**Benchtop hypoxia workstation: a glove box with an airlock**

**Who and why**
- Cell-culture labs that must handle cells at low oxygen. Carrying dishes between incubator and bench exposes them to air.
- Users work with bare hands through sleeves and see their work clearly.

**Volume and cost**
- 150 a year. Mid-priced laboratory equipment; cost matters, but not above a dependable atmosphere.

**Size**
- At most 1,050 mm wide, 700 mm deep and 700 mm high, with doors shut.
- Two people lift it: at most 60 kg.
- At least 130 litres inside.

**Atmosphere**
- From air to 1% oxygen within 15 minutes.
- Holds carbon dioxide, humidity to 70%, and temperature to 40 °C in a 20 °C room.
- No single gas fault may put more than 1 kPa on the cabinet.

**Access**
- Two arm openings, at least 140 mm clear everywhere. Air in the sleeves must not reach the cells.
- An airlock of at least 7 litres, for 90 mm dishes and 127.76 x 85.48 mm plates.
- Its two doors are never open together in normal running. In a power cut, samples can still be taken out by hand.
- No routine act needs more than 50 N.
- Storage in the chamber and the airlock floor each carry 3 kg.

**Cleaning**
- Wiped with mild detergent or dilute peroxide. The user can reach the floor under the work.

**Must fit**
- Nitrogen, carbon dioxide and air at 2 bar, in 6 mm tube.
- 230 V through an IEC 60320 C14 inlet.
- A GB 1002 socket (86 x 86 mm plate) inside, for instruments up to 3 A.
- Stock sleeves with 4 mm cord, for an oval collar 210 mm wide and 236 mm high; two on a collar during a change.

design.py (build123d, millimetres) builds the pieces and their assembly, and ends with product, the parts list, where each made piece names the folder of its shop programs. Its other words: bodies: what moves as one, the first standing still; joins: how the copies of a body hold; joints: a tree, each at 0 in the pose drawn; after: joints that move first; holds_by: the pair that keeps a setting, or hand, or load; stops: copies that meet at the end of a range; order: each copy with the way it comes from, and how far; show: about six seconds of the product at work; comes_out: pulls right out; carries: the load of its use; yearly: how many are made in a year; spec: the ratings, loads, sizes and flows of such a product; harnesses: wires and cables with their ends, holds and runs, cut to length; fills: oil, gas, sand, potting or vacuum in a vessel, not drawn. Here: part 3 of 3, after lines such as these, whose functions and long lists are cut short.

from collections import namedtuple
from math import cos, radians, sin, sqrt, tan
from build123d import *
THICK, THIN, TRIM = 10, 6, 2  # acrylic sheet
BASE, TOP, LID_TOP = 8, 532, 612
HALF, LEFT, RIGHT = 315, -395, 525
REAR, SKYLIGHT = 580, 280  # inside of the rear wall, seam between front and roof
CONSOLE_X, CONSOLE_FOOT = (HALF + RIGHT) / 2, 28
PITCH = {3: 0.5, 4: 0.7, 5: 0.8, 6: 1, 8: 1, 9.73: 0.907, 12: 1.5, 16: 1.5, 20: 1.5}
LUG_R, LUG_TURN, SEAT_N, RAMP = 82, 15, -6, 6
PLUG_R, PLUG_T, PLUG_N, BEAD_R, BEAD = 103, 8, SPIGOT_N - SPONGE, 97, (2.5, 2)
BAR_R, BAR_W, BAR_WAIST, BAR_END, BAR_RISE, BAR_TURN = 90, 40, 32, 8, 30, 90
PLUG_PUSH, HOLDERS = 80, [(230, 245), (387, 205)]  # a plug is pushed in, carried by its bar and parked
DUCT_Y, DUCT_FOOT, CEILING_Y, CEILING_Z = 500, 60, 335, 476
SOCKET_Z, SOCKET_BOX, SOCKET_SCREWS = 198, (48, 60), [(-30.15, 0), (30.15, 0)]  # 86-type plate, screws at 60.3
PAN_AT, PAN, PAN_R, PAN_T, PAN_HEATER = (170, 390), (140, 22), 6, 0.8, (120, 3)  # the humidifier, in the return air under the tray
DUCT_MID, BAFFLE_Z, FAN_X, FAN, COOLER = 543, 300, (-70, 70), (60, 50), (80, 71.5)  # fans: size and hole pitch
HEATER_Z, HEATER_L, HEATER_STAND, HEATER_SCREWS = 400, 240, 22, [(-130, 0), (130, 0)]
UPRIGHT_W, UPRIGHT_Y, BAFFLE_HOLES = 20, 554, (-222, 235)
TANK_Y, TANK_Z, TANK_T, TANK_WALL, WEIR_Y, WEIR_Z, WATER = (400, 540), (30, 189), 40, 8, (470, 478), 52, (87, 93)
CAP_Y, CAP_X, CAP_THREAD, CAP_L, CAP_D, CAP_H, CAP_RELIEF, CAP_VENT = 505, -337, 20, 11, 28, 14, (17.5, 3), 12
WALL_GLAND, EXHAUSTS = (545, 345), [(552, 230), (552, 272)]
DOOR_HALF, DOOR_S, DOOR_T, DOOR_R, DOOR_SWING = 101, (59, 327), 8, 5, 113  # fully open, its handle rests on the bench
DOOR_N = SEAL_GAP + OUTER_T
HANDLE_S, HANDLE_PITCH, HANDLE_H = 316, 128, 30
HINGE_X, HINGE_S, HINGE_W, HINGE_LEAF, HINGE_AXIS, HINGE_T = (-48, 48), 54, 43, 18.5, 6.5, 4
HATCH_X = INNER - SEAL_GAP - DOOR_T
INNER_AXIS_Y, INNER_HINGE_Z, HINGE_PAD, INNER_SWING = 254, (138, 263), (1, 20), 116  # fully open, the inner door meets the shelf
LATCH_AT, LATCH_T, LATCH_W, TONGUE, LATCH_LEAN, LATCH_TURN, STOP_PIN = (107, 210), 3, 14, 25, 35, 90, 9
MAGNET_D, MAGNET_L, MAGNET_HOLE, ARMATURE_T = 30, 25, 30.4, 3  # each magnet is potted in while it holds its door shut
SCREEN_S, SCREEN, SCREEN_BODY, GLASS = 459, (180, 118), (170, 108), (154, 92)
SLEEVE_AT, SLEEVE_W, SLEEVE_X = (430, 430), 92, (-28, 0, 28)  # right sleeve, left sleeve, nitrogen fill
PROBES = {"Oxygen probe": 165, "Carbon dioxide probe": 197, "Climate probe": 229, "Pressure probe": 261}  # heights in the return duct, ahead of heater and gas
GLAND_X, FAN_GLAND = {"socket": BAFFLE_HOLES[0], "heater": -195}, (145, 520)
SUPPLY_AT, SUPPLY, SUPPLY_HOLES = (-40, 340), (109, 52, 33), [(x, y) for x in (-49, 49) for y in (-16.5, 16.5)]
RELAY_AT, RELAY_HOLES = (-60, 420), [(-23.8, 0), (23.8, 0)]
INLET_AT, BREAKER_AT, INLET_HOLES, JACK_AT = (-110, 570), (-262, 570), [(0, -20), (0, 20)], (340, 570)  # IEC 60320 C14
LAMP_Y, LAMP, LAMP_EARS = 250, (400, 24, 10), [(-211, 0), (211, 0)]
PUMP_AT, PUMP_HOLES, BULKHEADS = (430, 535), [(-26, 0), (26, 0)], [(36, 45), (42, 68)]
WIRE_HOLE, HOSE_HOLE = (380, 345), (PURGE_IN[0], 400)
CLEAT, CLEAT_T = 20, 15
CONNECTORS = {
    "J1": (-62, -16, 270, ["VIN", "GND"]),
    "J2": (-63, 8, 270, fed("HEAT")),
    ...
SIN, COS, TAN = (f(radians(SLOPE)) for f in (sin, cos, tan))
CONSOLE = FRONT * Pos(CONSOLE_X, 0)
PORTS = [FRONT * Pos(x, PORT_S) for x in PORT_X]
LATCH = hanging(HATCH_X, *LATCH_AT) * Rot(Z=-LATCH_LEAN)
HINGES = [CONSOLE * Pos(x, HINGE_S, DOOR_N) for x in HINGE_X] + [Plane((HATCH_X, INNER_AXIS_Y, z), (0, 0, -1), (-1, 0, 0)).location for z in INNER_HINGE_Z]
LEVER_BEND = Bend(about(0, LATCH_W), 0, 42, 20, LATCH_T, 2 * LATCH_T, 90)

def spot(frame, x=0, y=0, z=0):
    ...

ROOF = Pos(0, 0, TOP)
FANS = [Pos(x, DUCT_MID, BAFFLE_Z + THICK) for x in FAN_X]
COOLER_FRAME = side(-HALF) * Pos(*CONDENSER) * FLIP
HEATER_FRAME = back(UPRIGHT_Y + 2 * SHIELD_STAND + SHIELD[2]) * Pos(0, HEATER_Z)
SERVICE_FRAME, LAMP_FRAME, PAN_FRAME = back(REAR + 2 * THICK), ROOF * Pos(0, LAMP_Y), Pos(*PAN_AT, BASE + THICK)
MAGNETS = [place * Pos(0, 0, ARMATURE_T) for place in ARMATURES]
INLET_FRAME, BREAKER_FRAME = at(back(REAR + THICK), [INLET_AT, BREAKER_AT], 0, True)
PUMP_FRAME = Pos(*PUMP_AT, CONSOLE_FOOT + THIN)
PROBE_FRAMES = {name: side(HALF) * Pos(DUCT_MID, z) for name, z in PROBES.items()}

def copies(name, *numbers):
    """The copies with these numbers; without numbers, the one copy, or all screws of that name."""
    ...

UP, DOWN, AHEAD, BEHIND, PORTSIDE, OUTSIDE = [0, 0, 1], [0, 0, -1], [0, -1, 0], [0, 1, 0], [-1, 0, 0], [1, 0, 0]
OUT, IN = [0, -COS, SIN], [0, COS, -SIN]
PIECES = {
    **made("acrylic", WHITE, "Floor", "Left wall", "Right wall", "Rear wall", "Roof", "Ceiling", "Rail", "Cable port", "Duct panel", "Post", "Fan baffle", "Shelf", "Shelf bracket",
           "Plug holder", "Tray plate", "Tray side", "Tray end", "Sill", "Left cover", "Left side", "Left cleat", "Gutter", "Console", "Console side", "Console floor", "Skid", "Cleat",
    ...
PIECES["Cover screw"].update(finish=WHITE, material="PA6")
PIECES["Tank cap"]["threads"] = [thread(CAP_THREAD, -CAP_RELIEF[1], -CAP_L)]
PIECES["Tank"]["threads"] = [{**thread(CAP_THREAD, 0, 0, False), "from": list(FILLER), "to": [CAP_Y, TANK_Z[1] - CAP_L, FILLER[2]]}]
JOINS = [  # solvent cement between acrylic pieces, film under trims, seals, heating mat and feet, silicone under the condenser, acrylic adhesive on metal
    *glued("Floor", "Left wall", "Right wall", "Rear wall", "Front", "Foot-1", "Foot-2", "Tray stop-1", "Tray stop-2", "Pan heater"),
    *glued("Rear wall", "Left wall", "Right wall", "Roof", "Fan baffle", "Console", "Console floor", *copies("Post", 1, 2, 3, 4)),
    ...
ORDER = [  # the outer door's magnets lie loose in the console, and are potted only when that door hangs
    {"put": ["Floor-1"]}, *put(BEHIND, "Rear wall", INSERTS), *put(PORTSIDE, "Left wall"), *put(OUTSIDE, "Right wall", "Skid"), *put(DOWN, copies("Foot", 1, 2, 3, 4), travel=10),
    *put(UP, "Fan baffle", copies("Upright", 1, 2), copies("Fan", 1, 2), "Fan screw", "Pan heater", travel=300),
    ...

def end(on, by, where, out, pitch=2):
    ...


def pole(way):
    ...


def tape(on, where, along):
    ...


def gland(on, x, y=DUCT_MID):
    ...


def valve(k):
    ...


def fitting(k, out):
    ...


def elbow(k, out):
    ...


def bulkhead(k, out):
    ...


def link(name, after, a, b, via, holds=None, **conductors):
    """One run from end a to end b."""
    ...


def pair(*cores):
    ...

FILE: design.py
def mains_cable(live, neutral, amps):
    cores = [[live, "1", "1", "brown", amps], [neutral, "2", "2", "blue", amps], ["PE", "3", "3", "green-yellow", 0]]
    return [{"kind": "3x0.75 silicone cable", "d": 5.7, "from": "a", "to": "b", "cores": cores}]


def loom(name, after, ref, units, holds, runs, housing={}):
    """From a connector of the board to several units, each of which takes the next so many pins."""
    pins = [(unit, k + 1) for unit, (count, _) in units.items() for k in range(count)]
    wires = [[net, f"board.{i}", f"{unit}.{k}", "AWG24 " + {"+24V": "red", "GND": "black"}.get(net, "white"), 0.3] for i, (net, (unit, k)) in enumerate(zip(CONNECTORS[ref][3], pins), 1)]
    return {"name": name, "after": after, "ends": {"board": {"board": "Board-1", "ref": ref} | housing, **{unit: e for unit, (_, e) in units.items()}}, "holds": holds, "runs": runs, "wires": wires}


HOSE = [{"kind": "PU hose 6x4", "d": 6, "from": "a", "to": "b"}]
BROWN, BLUE_WIRE, EARTH = "0.75 mm2 brown", "0.75 mm2 blue", "0.75 mm2 green-yellow"
SUPPLY_FRAME, RELAY_FRAME, DOWN_SLOPE = ROOF * Pos(*SUPPLY_AT), ROOF * Pos(*RELAY_AT), [0, -SIN, -COS]
THREADED = {"fitted_in_place": True}  # the housing goes on once the wires are through their gland
WIRED = "Pedal jack-1"  # the last piece that is fitted before the roof is wired

HARNESSES = [
    link("Mains in", WIRED, pole(2), end("Mains inlet", "spade 4.8", spot(INLET_FRAME, z=-24), AHEAD, 10), [150, [-135, 465, 580]],
         wires=pair(("L", 1, BROWN, 5.3), ("N", 2, BLUE_WIRE, 5.3), ("PE", 3, EARTH, 0))),
    link("Supply feed", WIRED, pole(0), end("Supply", "ferrule", spot(SUPPLY_FRAME, -45, 0, 18), PORTSIDE, 8), [190, [-180, 400, 578], [-140, 345, 555]],
         wires=pair(("L", 1, BROWN, 0.5), ("N", 2, BLUE_WIRE, 0.5))),
    {"name": "Heater cable", "after": WIRED, "holds": {"gland": gland("Mains gland-2", GLAND_X["heater"]), "fork": {"at": [-165, 465, 585], "along": BEHIND}},
     "ends": {"block": pole(1), "relay": end("Relay", "ferrule", spot(RELAY_FRAME, -19, 0, 17), PORTSIDE, 20), "a": {"by": "strip", "at": [-185, 495, 592], "along": BEHIND},
              "b": end("Heater", "lead", spot(HEATER_FRAME, -HEATER_L / 2, 0, HEATER_STAND + 9), PORTSIDE)},
     "runs": [["relay", 120, [-135, 425, 570], "fork"], ["block", 45, "fork", 40, "a", 80, "gland", 205, [-180, 547, 412], "b"]], "cables": mains_cable("HEATER", "N", 0.9),
     "wires": [["L", "block.1", "relay.1", BROWN, 0.9], ["HEATER", "relay.2", "a.1", BROWN, 0.9], ["N", "block.2", "a.2", BLUE_WIRE, 0.9], ["PE", "block.3", "a.3", EARTH, 0]]},
    {"name": "Socket cable", "after": WIRED, "holds": {"gland": gland("Mains gland-1", GLAND_X["socket"]), "fork": {"at": [-240, 470, 585], "along": BEHIND}},
     "ends": {"block": pole(-2), "breaker": end("Socket breaker", "spade 4.8", spot(BREAKER_FRAME, z=-45), AHEAD, 10), "a": {"by": "strip", "at": [-222, 495, 592], "along": BEHIND},
              "b": end("Socket", "lead", [-SOCKET_BOX[0] / 2, DUCT_Y + 22, SOCKET_Z], PORTSIDE)},
     "runs": [["breaker", 95, [-275, 490, 575], "fork"], ["block", 49, "fork", 34, "a", 80, "gland", 525, [GLAND_X["socket"], DUCT_MID, BAFFLE_Z], [-180, 540, 200], "b"]], "cables": mains_cable("SOCKET_L", "SOCKET_N", 4),
     "wires": [["L", "block.1", "breaker.1", BROWN, 4], ["N", "block.2", "breaker.2", BLUE_WIRE, 4], ["SOCKET_L", "breaker.3", "a.1", BROWN, 4], ["SOCKET_N", "breaker.4", "a.2", BLUE_WIRE, 4],
               ["PE", "block.3", "a.3", EARTH, 0]]},
    link("24 V", WIRED, {"board": "Board-1", "ref": "J1"}, end("Supply", "ferrule", spot(SUPPLY_FRAME, 45, 0, 18), OUTSIDE, 8), [125, [80, 332, 578]],
         wires=pair(("VIN", 1, "AWG18 red", 2.8), ("GND", 2, "AWG18 black", 2.8))),
    loom("Relay control", WIRED, "J2", {"relay": (2, end("Relay", "ferrule", spot(RELAY_FRAME, 19, 0, 17), OUTSIDE, 20))}, {}, [["board", 185, [70, 375, 572], "relay"]]),
    loom("Lamp lead", "Lamp-1", "J3", {"lamp": (2, end("Lamp", "lead", spot(LAMP_FRAME, LAMP[0] / 2 - 20, LAMP[1] / 2, CLEAT_T - 5), BEHIND))}, {}, [["board", 100, [150, 300, 570], "lamp"]]),
    loom("Probes", "@console", "J4", {f"p{k}": (count, end(name, f"M8 {count}", spot(frame, z=24), OUTSIDE) | {"keyed": "coloured ring"}) for k, ((name, frame), count) in enumerate(zip(PROBE_FRAMES.items(), (3, 3, 4, 3)))},
         {"roof": tape("Roof", [295, 365, TOP + 3.5], OUTSIDE), "wall": tape("Right wall", [HALF + 3.5, 500, 340], DOWN)},
         [{"via": ["board", 225, [150, 380, 590], [250, 368, 565], "roof", 365, [WIRE_HOLE[0], WIRE_HOLE[1] + 12, TOP - 3], [345, 440, 450], "wall"], "cover": "ties"},
          *[["wall", 405 - z, [392, 525, z + 20], f"p{k}"] for k, z in enumerate(PROBES.values())]]),

    loom("Fans", WIRED, "J5", {**{f"fan{k}": (2, end(f"Fan-{k}", "JST PH 2", spot(fan, FAN[0] / 2, 0, 12), OUTSIDE) | THREADED) for k, fan in enumerate(FANS, 1)},
                               "cooler": (2, end("Cooler fan", "JST PH 2", spot(COOLER_FRAME, 0, COOLER[0] / 2, CLEAT_T + 12), UP) | THREADED),
                               "pan": (2, end("Pan heater", "lead", spot(PAN_FRAME, 0, PAN_HEATER[0] / 2, PAN_HEATER[1] / 2), BEHIND))},
         {"roof": tape("Roof", [150, 450, TOP + 2.8], BEHIND), "gland": gland("Fan gland-1", *FAN_GLAND), "right": tape("Rear wall", [215, REAR - 2.8, 400], DOWN),
          "middle": tape("Fan baffle", [35, REAR - 3, BAFFLE_Z + THICK + 2.2], PORTSIDE), "left": tape("Rear wall", [-240, REAR - 2, 340], PORTSIDE),
          "low": tape("Rear wall", [BAFFLE_HOLES[1], REAR - 2, 150], DOWN), "wall": {"by": "Wall gland-1", "at": [-HALF - 10, *WALL_GLAND], "along": PORTSIDE}},
         [["board", 105, [165, 400, 570], "roof", 110, [146, 503, 572], "gland", 190, [190, 530, 480], "right"], {"via": ["right", 255, [180, 575, 318], "middle"], "cover": "ties"},
          ["middle", 290, [-150, 576, 315], "left", 100, "wall", 195, [-355, 500, 345], "cooler"], ["right", 195, [190, 535, 325], "fan2"], ["middle", 90, "fan1"],
          ["right", 275, [BAFFLE_HOLES[1], DUCT_MID, BAFFLE_Z + 5], "low", 255, [200, 540, 25], "pan"]], THREADED),
    loom("Valves", WIRED, "J6", {**{f"v{k}": valve(k) for k in (1, 2, 3, 4)}, "pedal": (3, end("Pedal jack", "solder", [JACK_AT[0], REAR - 2, JACK_AT[1]], AHEAD, 3))},
         {"roof": tape("Roof", [222, 460, TOP + 3.2], BEHIND)}, [["board", 115, [210, 400, 572], "roof"], *[["roof", 120, f"v{k}"] for k in (1, 2, 3, 4)], ["roof", 195, [300, 510, 572], "pedal"]]),
    loom("Console", "@console", "J7", {"screen": (4, end("Screen", "JST XH 4", spot(CONSOLE, 0, SCREEN_S, -26), IN)), "outer": (4, end("Door magnet-1", "lead", spot(MAGNETS[0], z=MAGNET_L), IN)),
                                       "inner": (4, end("Door magnet-2", "lead", spot(MAGNETS[1], z=MAGNET_L), OUTSIDE)), "pump": (2, end("Pump", "lead", spot(PUMP_FRAME, 0, -25, 44), UP)),
                                       **{f"v{k}": valve(k) for k in (5, 6, 7)}},
         {"roof": tape("Roof", [300, WIRE_HOLE[1], TOP + 4.2], OUTSIDE), "high": tape("Right wall", [HALF + 4.2, 310, 430], AHEAD), "low": tape("Right wall", [HALF + 2.8, 380, 190], DOWN)},
         [["board", 105, [252, 345, 578], "roof"], ["low", 235, [400, 480, 130], "pump"],
          *[["low", 195 + x, [SLEEVE_AT[0] + x - 10, 372, 105], f"v{k}"] for k, x in enumerate(SLEEVE_X[:2], 5)], ["low", 235, [450, 455, 105], "v7"],
          *[{"via": via, "cover": "ties"} for via in (["roof", 255, [*WIRE_HOLE, TOP - 3], [345, 360, 450], "high"], ["high", 230, [400, 220, 440], "screen"],
                                                      ["high", 300, [400, 170, 335], "outer"], ["high", 265, [375, 220, 345], [385, 160, 308], "inner"], ["high", 300, [322, 290, 390], [320, 370, 310], "low"])]], THREADED),
    link("Purge hose", "@console", fitting(4, AHEAD), fitting(5, BEHIND), [615, [290, 450, 555], [365, 408, 570], [*HOSE_HOLE, TOP - 3], [*HOSE_HOLE, 280]], cables=HOSE),
    link("Fill hose", "@console", elbow(3, AHEAD), fitting(8, AHEAD), [765, [320, 480, 550], [385, 430, 572], [HOSE_HOLE[0] + 10, HOSE_HOLE[1] + 8, TOP - 3], [450, 360, 300], [458, 322, 90]], cables=HOSE),
    link("Pump hose", "Pump-1", end("Pump", "fitting", spot(PUMP_FRAME, 0, -35, 10), AHEAD), fitting(9, BEHIND), [50], cables=HOSE),
    link("Left feed hose", "Pump-1", fitting(7, AHEAD), bulkhead(1, OUTSIDE), [180, "floor", 245, [400, 50, 44]], {"floor": tape("Console floor", [SLEEVE_AT[0], 200, CONSOLE_FOOT + THIN + 3.2], AHEAD)}, cables=HOSE),
    link("Right feed hose", "Pump-1", fitting(6, AHEAD), bulkhead(2, OUTSIDE), [180, "floor", 220, [385, 60, 62]],
         {"floor": tape("Console floor", [SLEEVE_AT[0] + SLEEVE_X[0], 200, CONSOLE_FOOT + THIN + 3.2], AHEAD)}, cables=HOSE),
    link("Left sleeve hose", "@front", bulkhead(1, PORTSIDE), elbow(1, DOWN_SLOPE), [270, "floor", 255, [-135, 38, 45]],
         {"floor": tape("Floor", [30, BULKHEADS[0][0], BASE + THICK + 3.2], PORTSIDE)}, cables=HOSE),
    link("Right sleeve hose", "@front", bulkhead(2, PORTSIDE), elbow(2, DOWN_SLOPE), [170, [185, 42, 68]], cables=HOSE),
]


def act(name, joint, grip, where, by, curve):
    return {"act": name, "joint": joint, "from": curve[0][0], "to": curve[-1][0], "grip": grip, "at": where, "hold": "Floor-1", "by": by, "curve": curve, "source": "worked"}


HANDLE_AT, BAR_AT = spot(CONSOLE, 0, HANDLE_S, DOOR_N + HANDLE_H - 4), spot(PORTS[1], 0, 0, SEAT_N + BAR_RISE - 5)
LEG_AT = spot(CONSOLE, HANDLE_PITCH / 2, HANDLE_S, DOOR_N + HANDLE_H / 3)  # the open door's handle lies on the bench, and is picked up by a leg
LEVER_AT, DOOR_AT = spot(LATCH, 0, LEVER_BEND.corner - LATCH_T / 2, 3 - LEVER_BEND.flange), [HATCH_X, 130, 260]
OUTER_HINGES, INNER_HINGES = copies("Hinge leaf", 1, 2), copies("Hinge leaf", 3, 4)
BAR_RUBS = ["Spindle spring-2", ["Spindle spring-2", "Spindle-2"], ["Grip bar-2", "Port ring-2"], ["Plug seal-2", "Port ring-2"], ["Spindle ring-2", "Spindle-2"]]
CAP_TURNS = 360 * CAP_L / PITCH[CAP_THREAD]
LATCH_RUBS = ["Wave washer-1", ["Wave washer-1", "Latch lever-1"], ["Latch lever-1", "Strike-1"]]

ACTS = [  # newtons at the grip; N mm for bar and cap; a door is opened with its electromagnet off
    act("open outer door", "outer door", "Handle-1", HANDLE_AT, [*OUTER_HINGES, "Catch magnet-1", "Catch magnet-2"], [[0, 0], [0.1, 27], [1, 9], [14, 7.5], [60, 5], [DOOR_SWING, 4]]),
    act("shut outer door", "outer door", "Handle-1", LEG_AT, [*OUTER_HINGES, ["Outer seal-1", "Outer door-1"]], [[DOOR_SWING, 11], [60, 10], [14, 7.5], [0.6, 7], [0.2, 14], [0, 2]]),
    act("release port bar", "bar 2", "Grip bar-2", BAR_AT, BAR_RUBS, [[0, 0], [2, 1050], [28, 1050], [30, 600], [45, 190], [BAR_TURN, 190]]),
    act("push plug in", "plug 2", "Grip bar-2", BAR_AT, ["back pressure"], [[0, 0], [BEAD[1], 10], [5, 2], [PLUG_PUSH, 2]]),
    act("release inner latch", "latch", "Latch lever-1", LEVER_AT, LATCH_RUBS, [[0, 0], [2, 6], [20, 5], [40, 4], [LATCH_TURN, 4]]),
    act("open inner door", "inner door", "Latch lever-1", LEVER_AT, INNER_HINGES, [[0, 0], [2, 15], [INNER_SWING, 15]]),
    act("shut inner door", "inner door", "Inner door-1", DOOR_AT, [*INNER_HINGES, ["Inner seal-1", "Inner door-1"]], [[INNER_SWING, 16], [1.5, 16], [0, 42]]),
    act("lock inner latch", "latch", "Latch lever-1", LEVER_AT, LATCH_RUBS, [[LATCH_TURN, 4], [40, 4], [20, 9], [15, 6], [0, 6]]),
    act("draw plug into port", "plug 2", "Grip bar-2", BAR_AT, ["its weight, which the hand carries"], [[PLUG_PUSH, 2], [3, 2], [BEAD[1], 5]]),
    act("lock port bar", "bar 2", "Grip bar-2", BAR_AT, BAR_RUBS, [[BAR_TURN, 190], [45, 190], [33, 1300], [29, 1500], [28, 1050], [0, 1050]]),
    act("unscrew tank cap", "cap", "Tank cap-1", [CAP_X, CAP_Y - CAP_D / 2, TANK_Z[1] + CAP_H / 2], [["Tank cap-1", "Tank-1"]], [[0, 200], [20, 10], [CAP_TURNS, 5]]),
]

product = {
    "name": "Hypoxia workstation with airlock",
    "yearly": 150,
    "pieces": PIECES,
    "bodies": {
        "cabinet": ["Floor-1"],
        "outer door": ["Outer door-1", "Window-1", "Handle-1", *copies("Armature", 1, 3, 4), *copies("Handle screw"), *copies("Hinge leaf", 1, 2), *copies("Hinge screw", 1, 2, 3, 4)],
        "inner door": ["Inner door-1", "Armature-2", "Stop pin-1", "Latch pivot-1", "Latch nut-1", "Wave washer-1", *copies("Hinge leaf", 3, 4), *copies("Hinge screw", 5, 6, 7, 8)],
        "latch": ["Latch lever-1"],
        "cap": ["Tank cap-1"],
        **{f"plug {k}": [f"Plug-{k}", f"Plug seal-{k}", f"Spindle ring-{k}", f"Spindle spring-{k}"] for k in (1, 2)},
        **{f"bar {k}": [f"Grip bar-{k}", f"Spindle-{k}"] for k in (1, 2)},
    },
    "joins": JOINS,
    "joints": [
        # Catches keep the outer door shut and a latch the inner one; an electromagnet locks each only while the other is open or the lock is purged
        # The controller's firmware is not part of this
        {"name": "outer door", "type": "hinge", "on": "cabinet", "moves": "outer door", "at": spot(HINGES[0], z=HINGE_AXIS), "axis": OUTSIDE, "range": [0, DOOR_SWING], "holds_by": ["Hinge base-1", "Hinge leaf-1"]},
        {"name": "inner door", "type": "hinge", "on": "cabinet", "moves": "inner door", "at": spot(HINGES[2], z=HINGE_AXIS), "axis": DOWN, "range": [0, INNER_SWING], "after": {"latch": LATCH_TURN}, "holds_by": ["Hinge base-3", "Hinge leaf-3"]},
        {"name": "latch", "type": "hinge", "on": "inner door", "moves": "latch", "at": spot(LATCH), "axis": OUTSIDE, "range": [0, LATCH_TURN], "holds_by": ["Wave washer-1", "Latch lever-1"]},
        {"name": "cap", "type": "screw", "on": "cabinet", "moves": "cap", "at": [CAP_X, CAP_Y, TANK_Z[1]], "axis": UP, "pitch": PITCH[CAP_THREAD], "range": [0, CAP_TURNS], "comes_out": True},
        # Rib and fork guide a plug near its seat: the hand pushes it in, then carries it by its bar to a holder inside the chamber
        *[{"name": f"plug {k}", "type": "slide", "on": "cabinet", "moves": f"plug {k}", "at": spot(port), "axis": BEHIND, "range": [0, PLUG_PUSH], "after": {f"bar {k}": BAR_TURN}, "comes_out": True, "holds_by": "hand"} for k, port in enumerate(PORTS, 1)],
        # The drag of O-ring and hub holds a free bar; a locked one is held by spring and seal, which press it on its seats
        *[{"name": f"bar {k}", "type": "hinge", "on": f"plug {k}", "moves": f"bar {k}", "at": spot(port), "axis": IN, "range": [0, BAR_TURN], "holds_by": [f"Spindle ring-{k}", f"Spindle-{k}"]} for k, port in enumerate(PORTS, 1)],
    ],
    "stops": [
        {"joint": "outer door", "at": 0, "between": ["Armature-1", "Door magnet-1"]},
        {"joint": "inner door", "at": 0, "between": ["Armature-2", "Door magnet-2"]}, {"joint": "inner door", "at": INNER_SWING, "between": ["Inner door-1", "Shelf-1"]},
        *[{"joint": "latch", "at": turn, "between": ["Latch lever-1", "Stop pin-1"]} for turn in (0, LATCH_TURN)],
        *[{"joint": f"bar {k}", "at": turn, "between": [f"Grip bar-{k}", f"Plug-{k}"]} for k in (1, 2) for turn in (0, BAR_TURN)],
    ],
    "order": ORDER,
    "harnesses": HARNESSES,
    "carries": [{"on": [name], "newtons": 40} for name in ("Shelf-1", "Lock floor-1", "Tray plate-2")],
    "fills": [{"in": "Tank-1", "of": "water", "litres": 0.2}, {"in": "Water pan-1", "of": "water", "litres": 0.2}],
    "spec": {"size": [RIGHT - LEFT, 621, LID_TOP], "grams": 50600, "volts": 230, "watts": 270, "hot": {"Heater-1": 100, "Pan heater-1": 55},
             "wetted": ["Tank-1", "Left wall-1", "Gutter-1", "Condenser-1", "Drain fitting-1", "Drain coupling-1", "Water pan-1"], "meets": ["water"], "range_c": [20, 45],
             "mates": [["Manifold-1", "G1/8"]], "acts": ACTS},
    "show": [
        {"light": True, "seconds": 0.4},
        {"move": {"outer door": DOOR_SWING}, "seconds": 1.1}, {"move": {"outer door": 0}, "seconds": 1},
        {"move": {"bar 1": BAR_TURN, "bar 2": BAR_TURN}, "seconds": 0.8}, {"move": {"plug 1": PLUG_PUSH, "plug 2": PLUG_PUSH}, "seconds": 0.8},
        {"move": {"latch": LATCH_TURN}, "seconds": 0.5}, {"move": {"plug 2": 0}, "seconds": 0.5}, {"move": {"inner door": 90}, "seconds": 1},
    ],
}
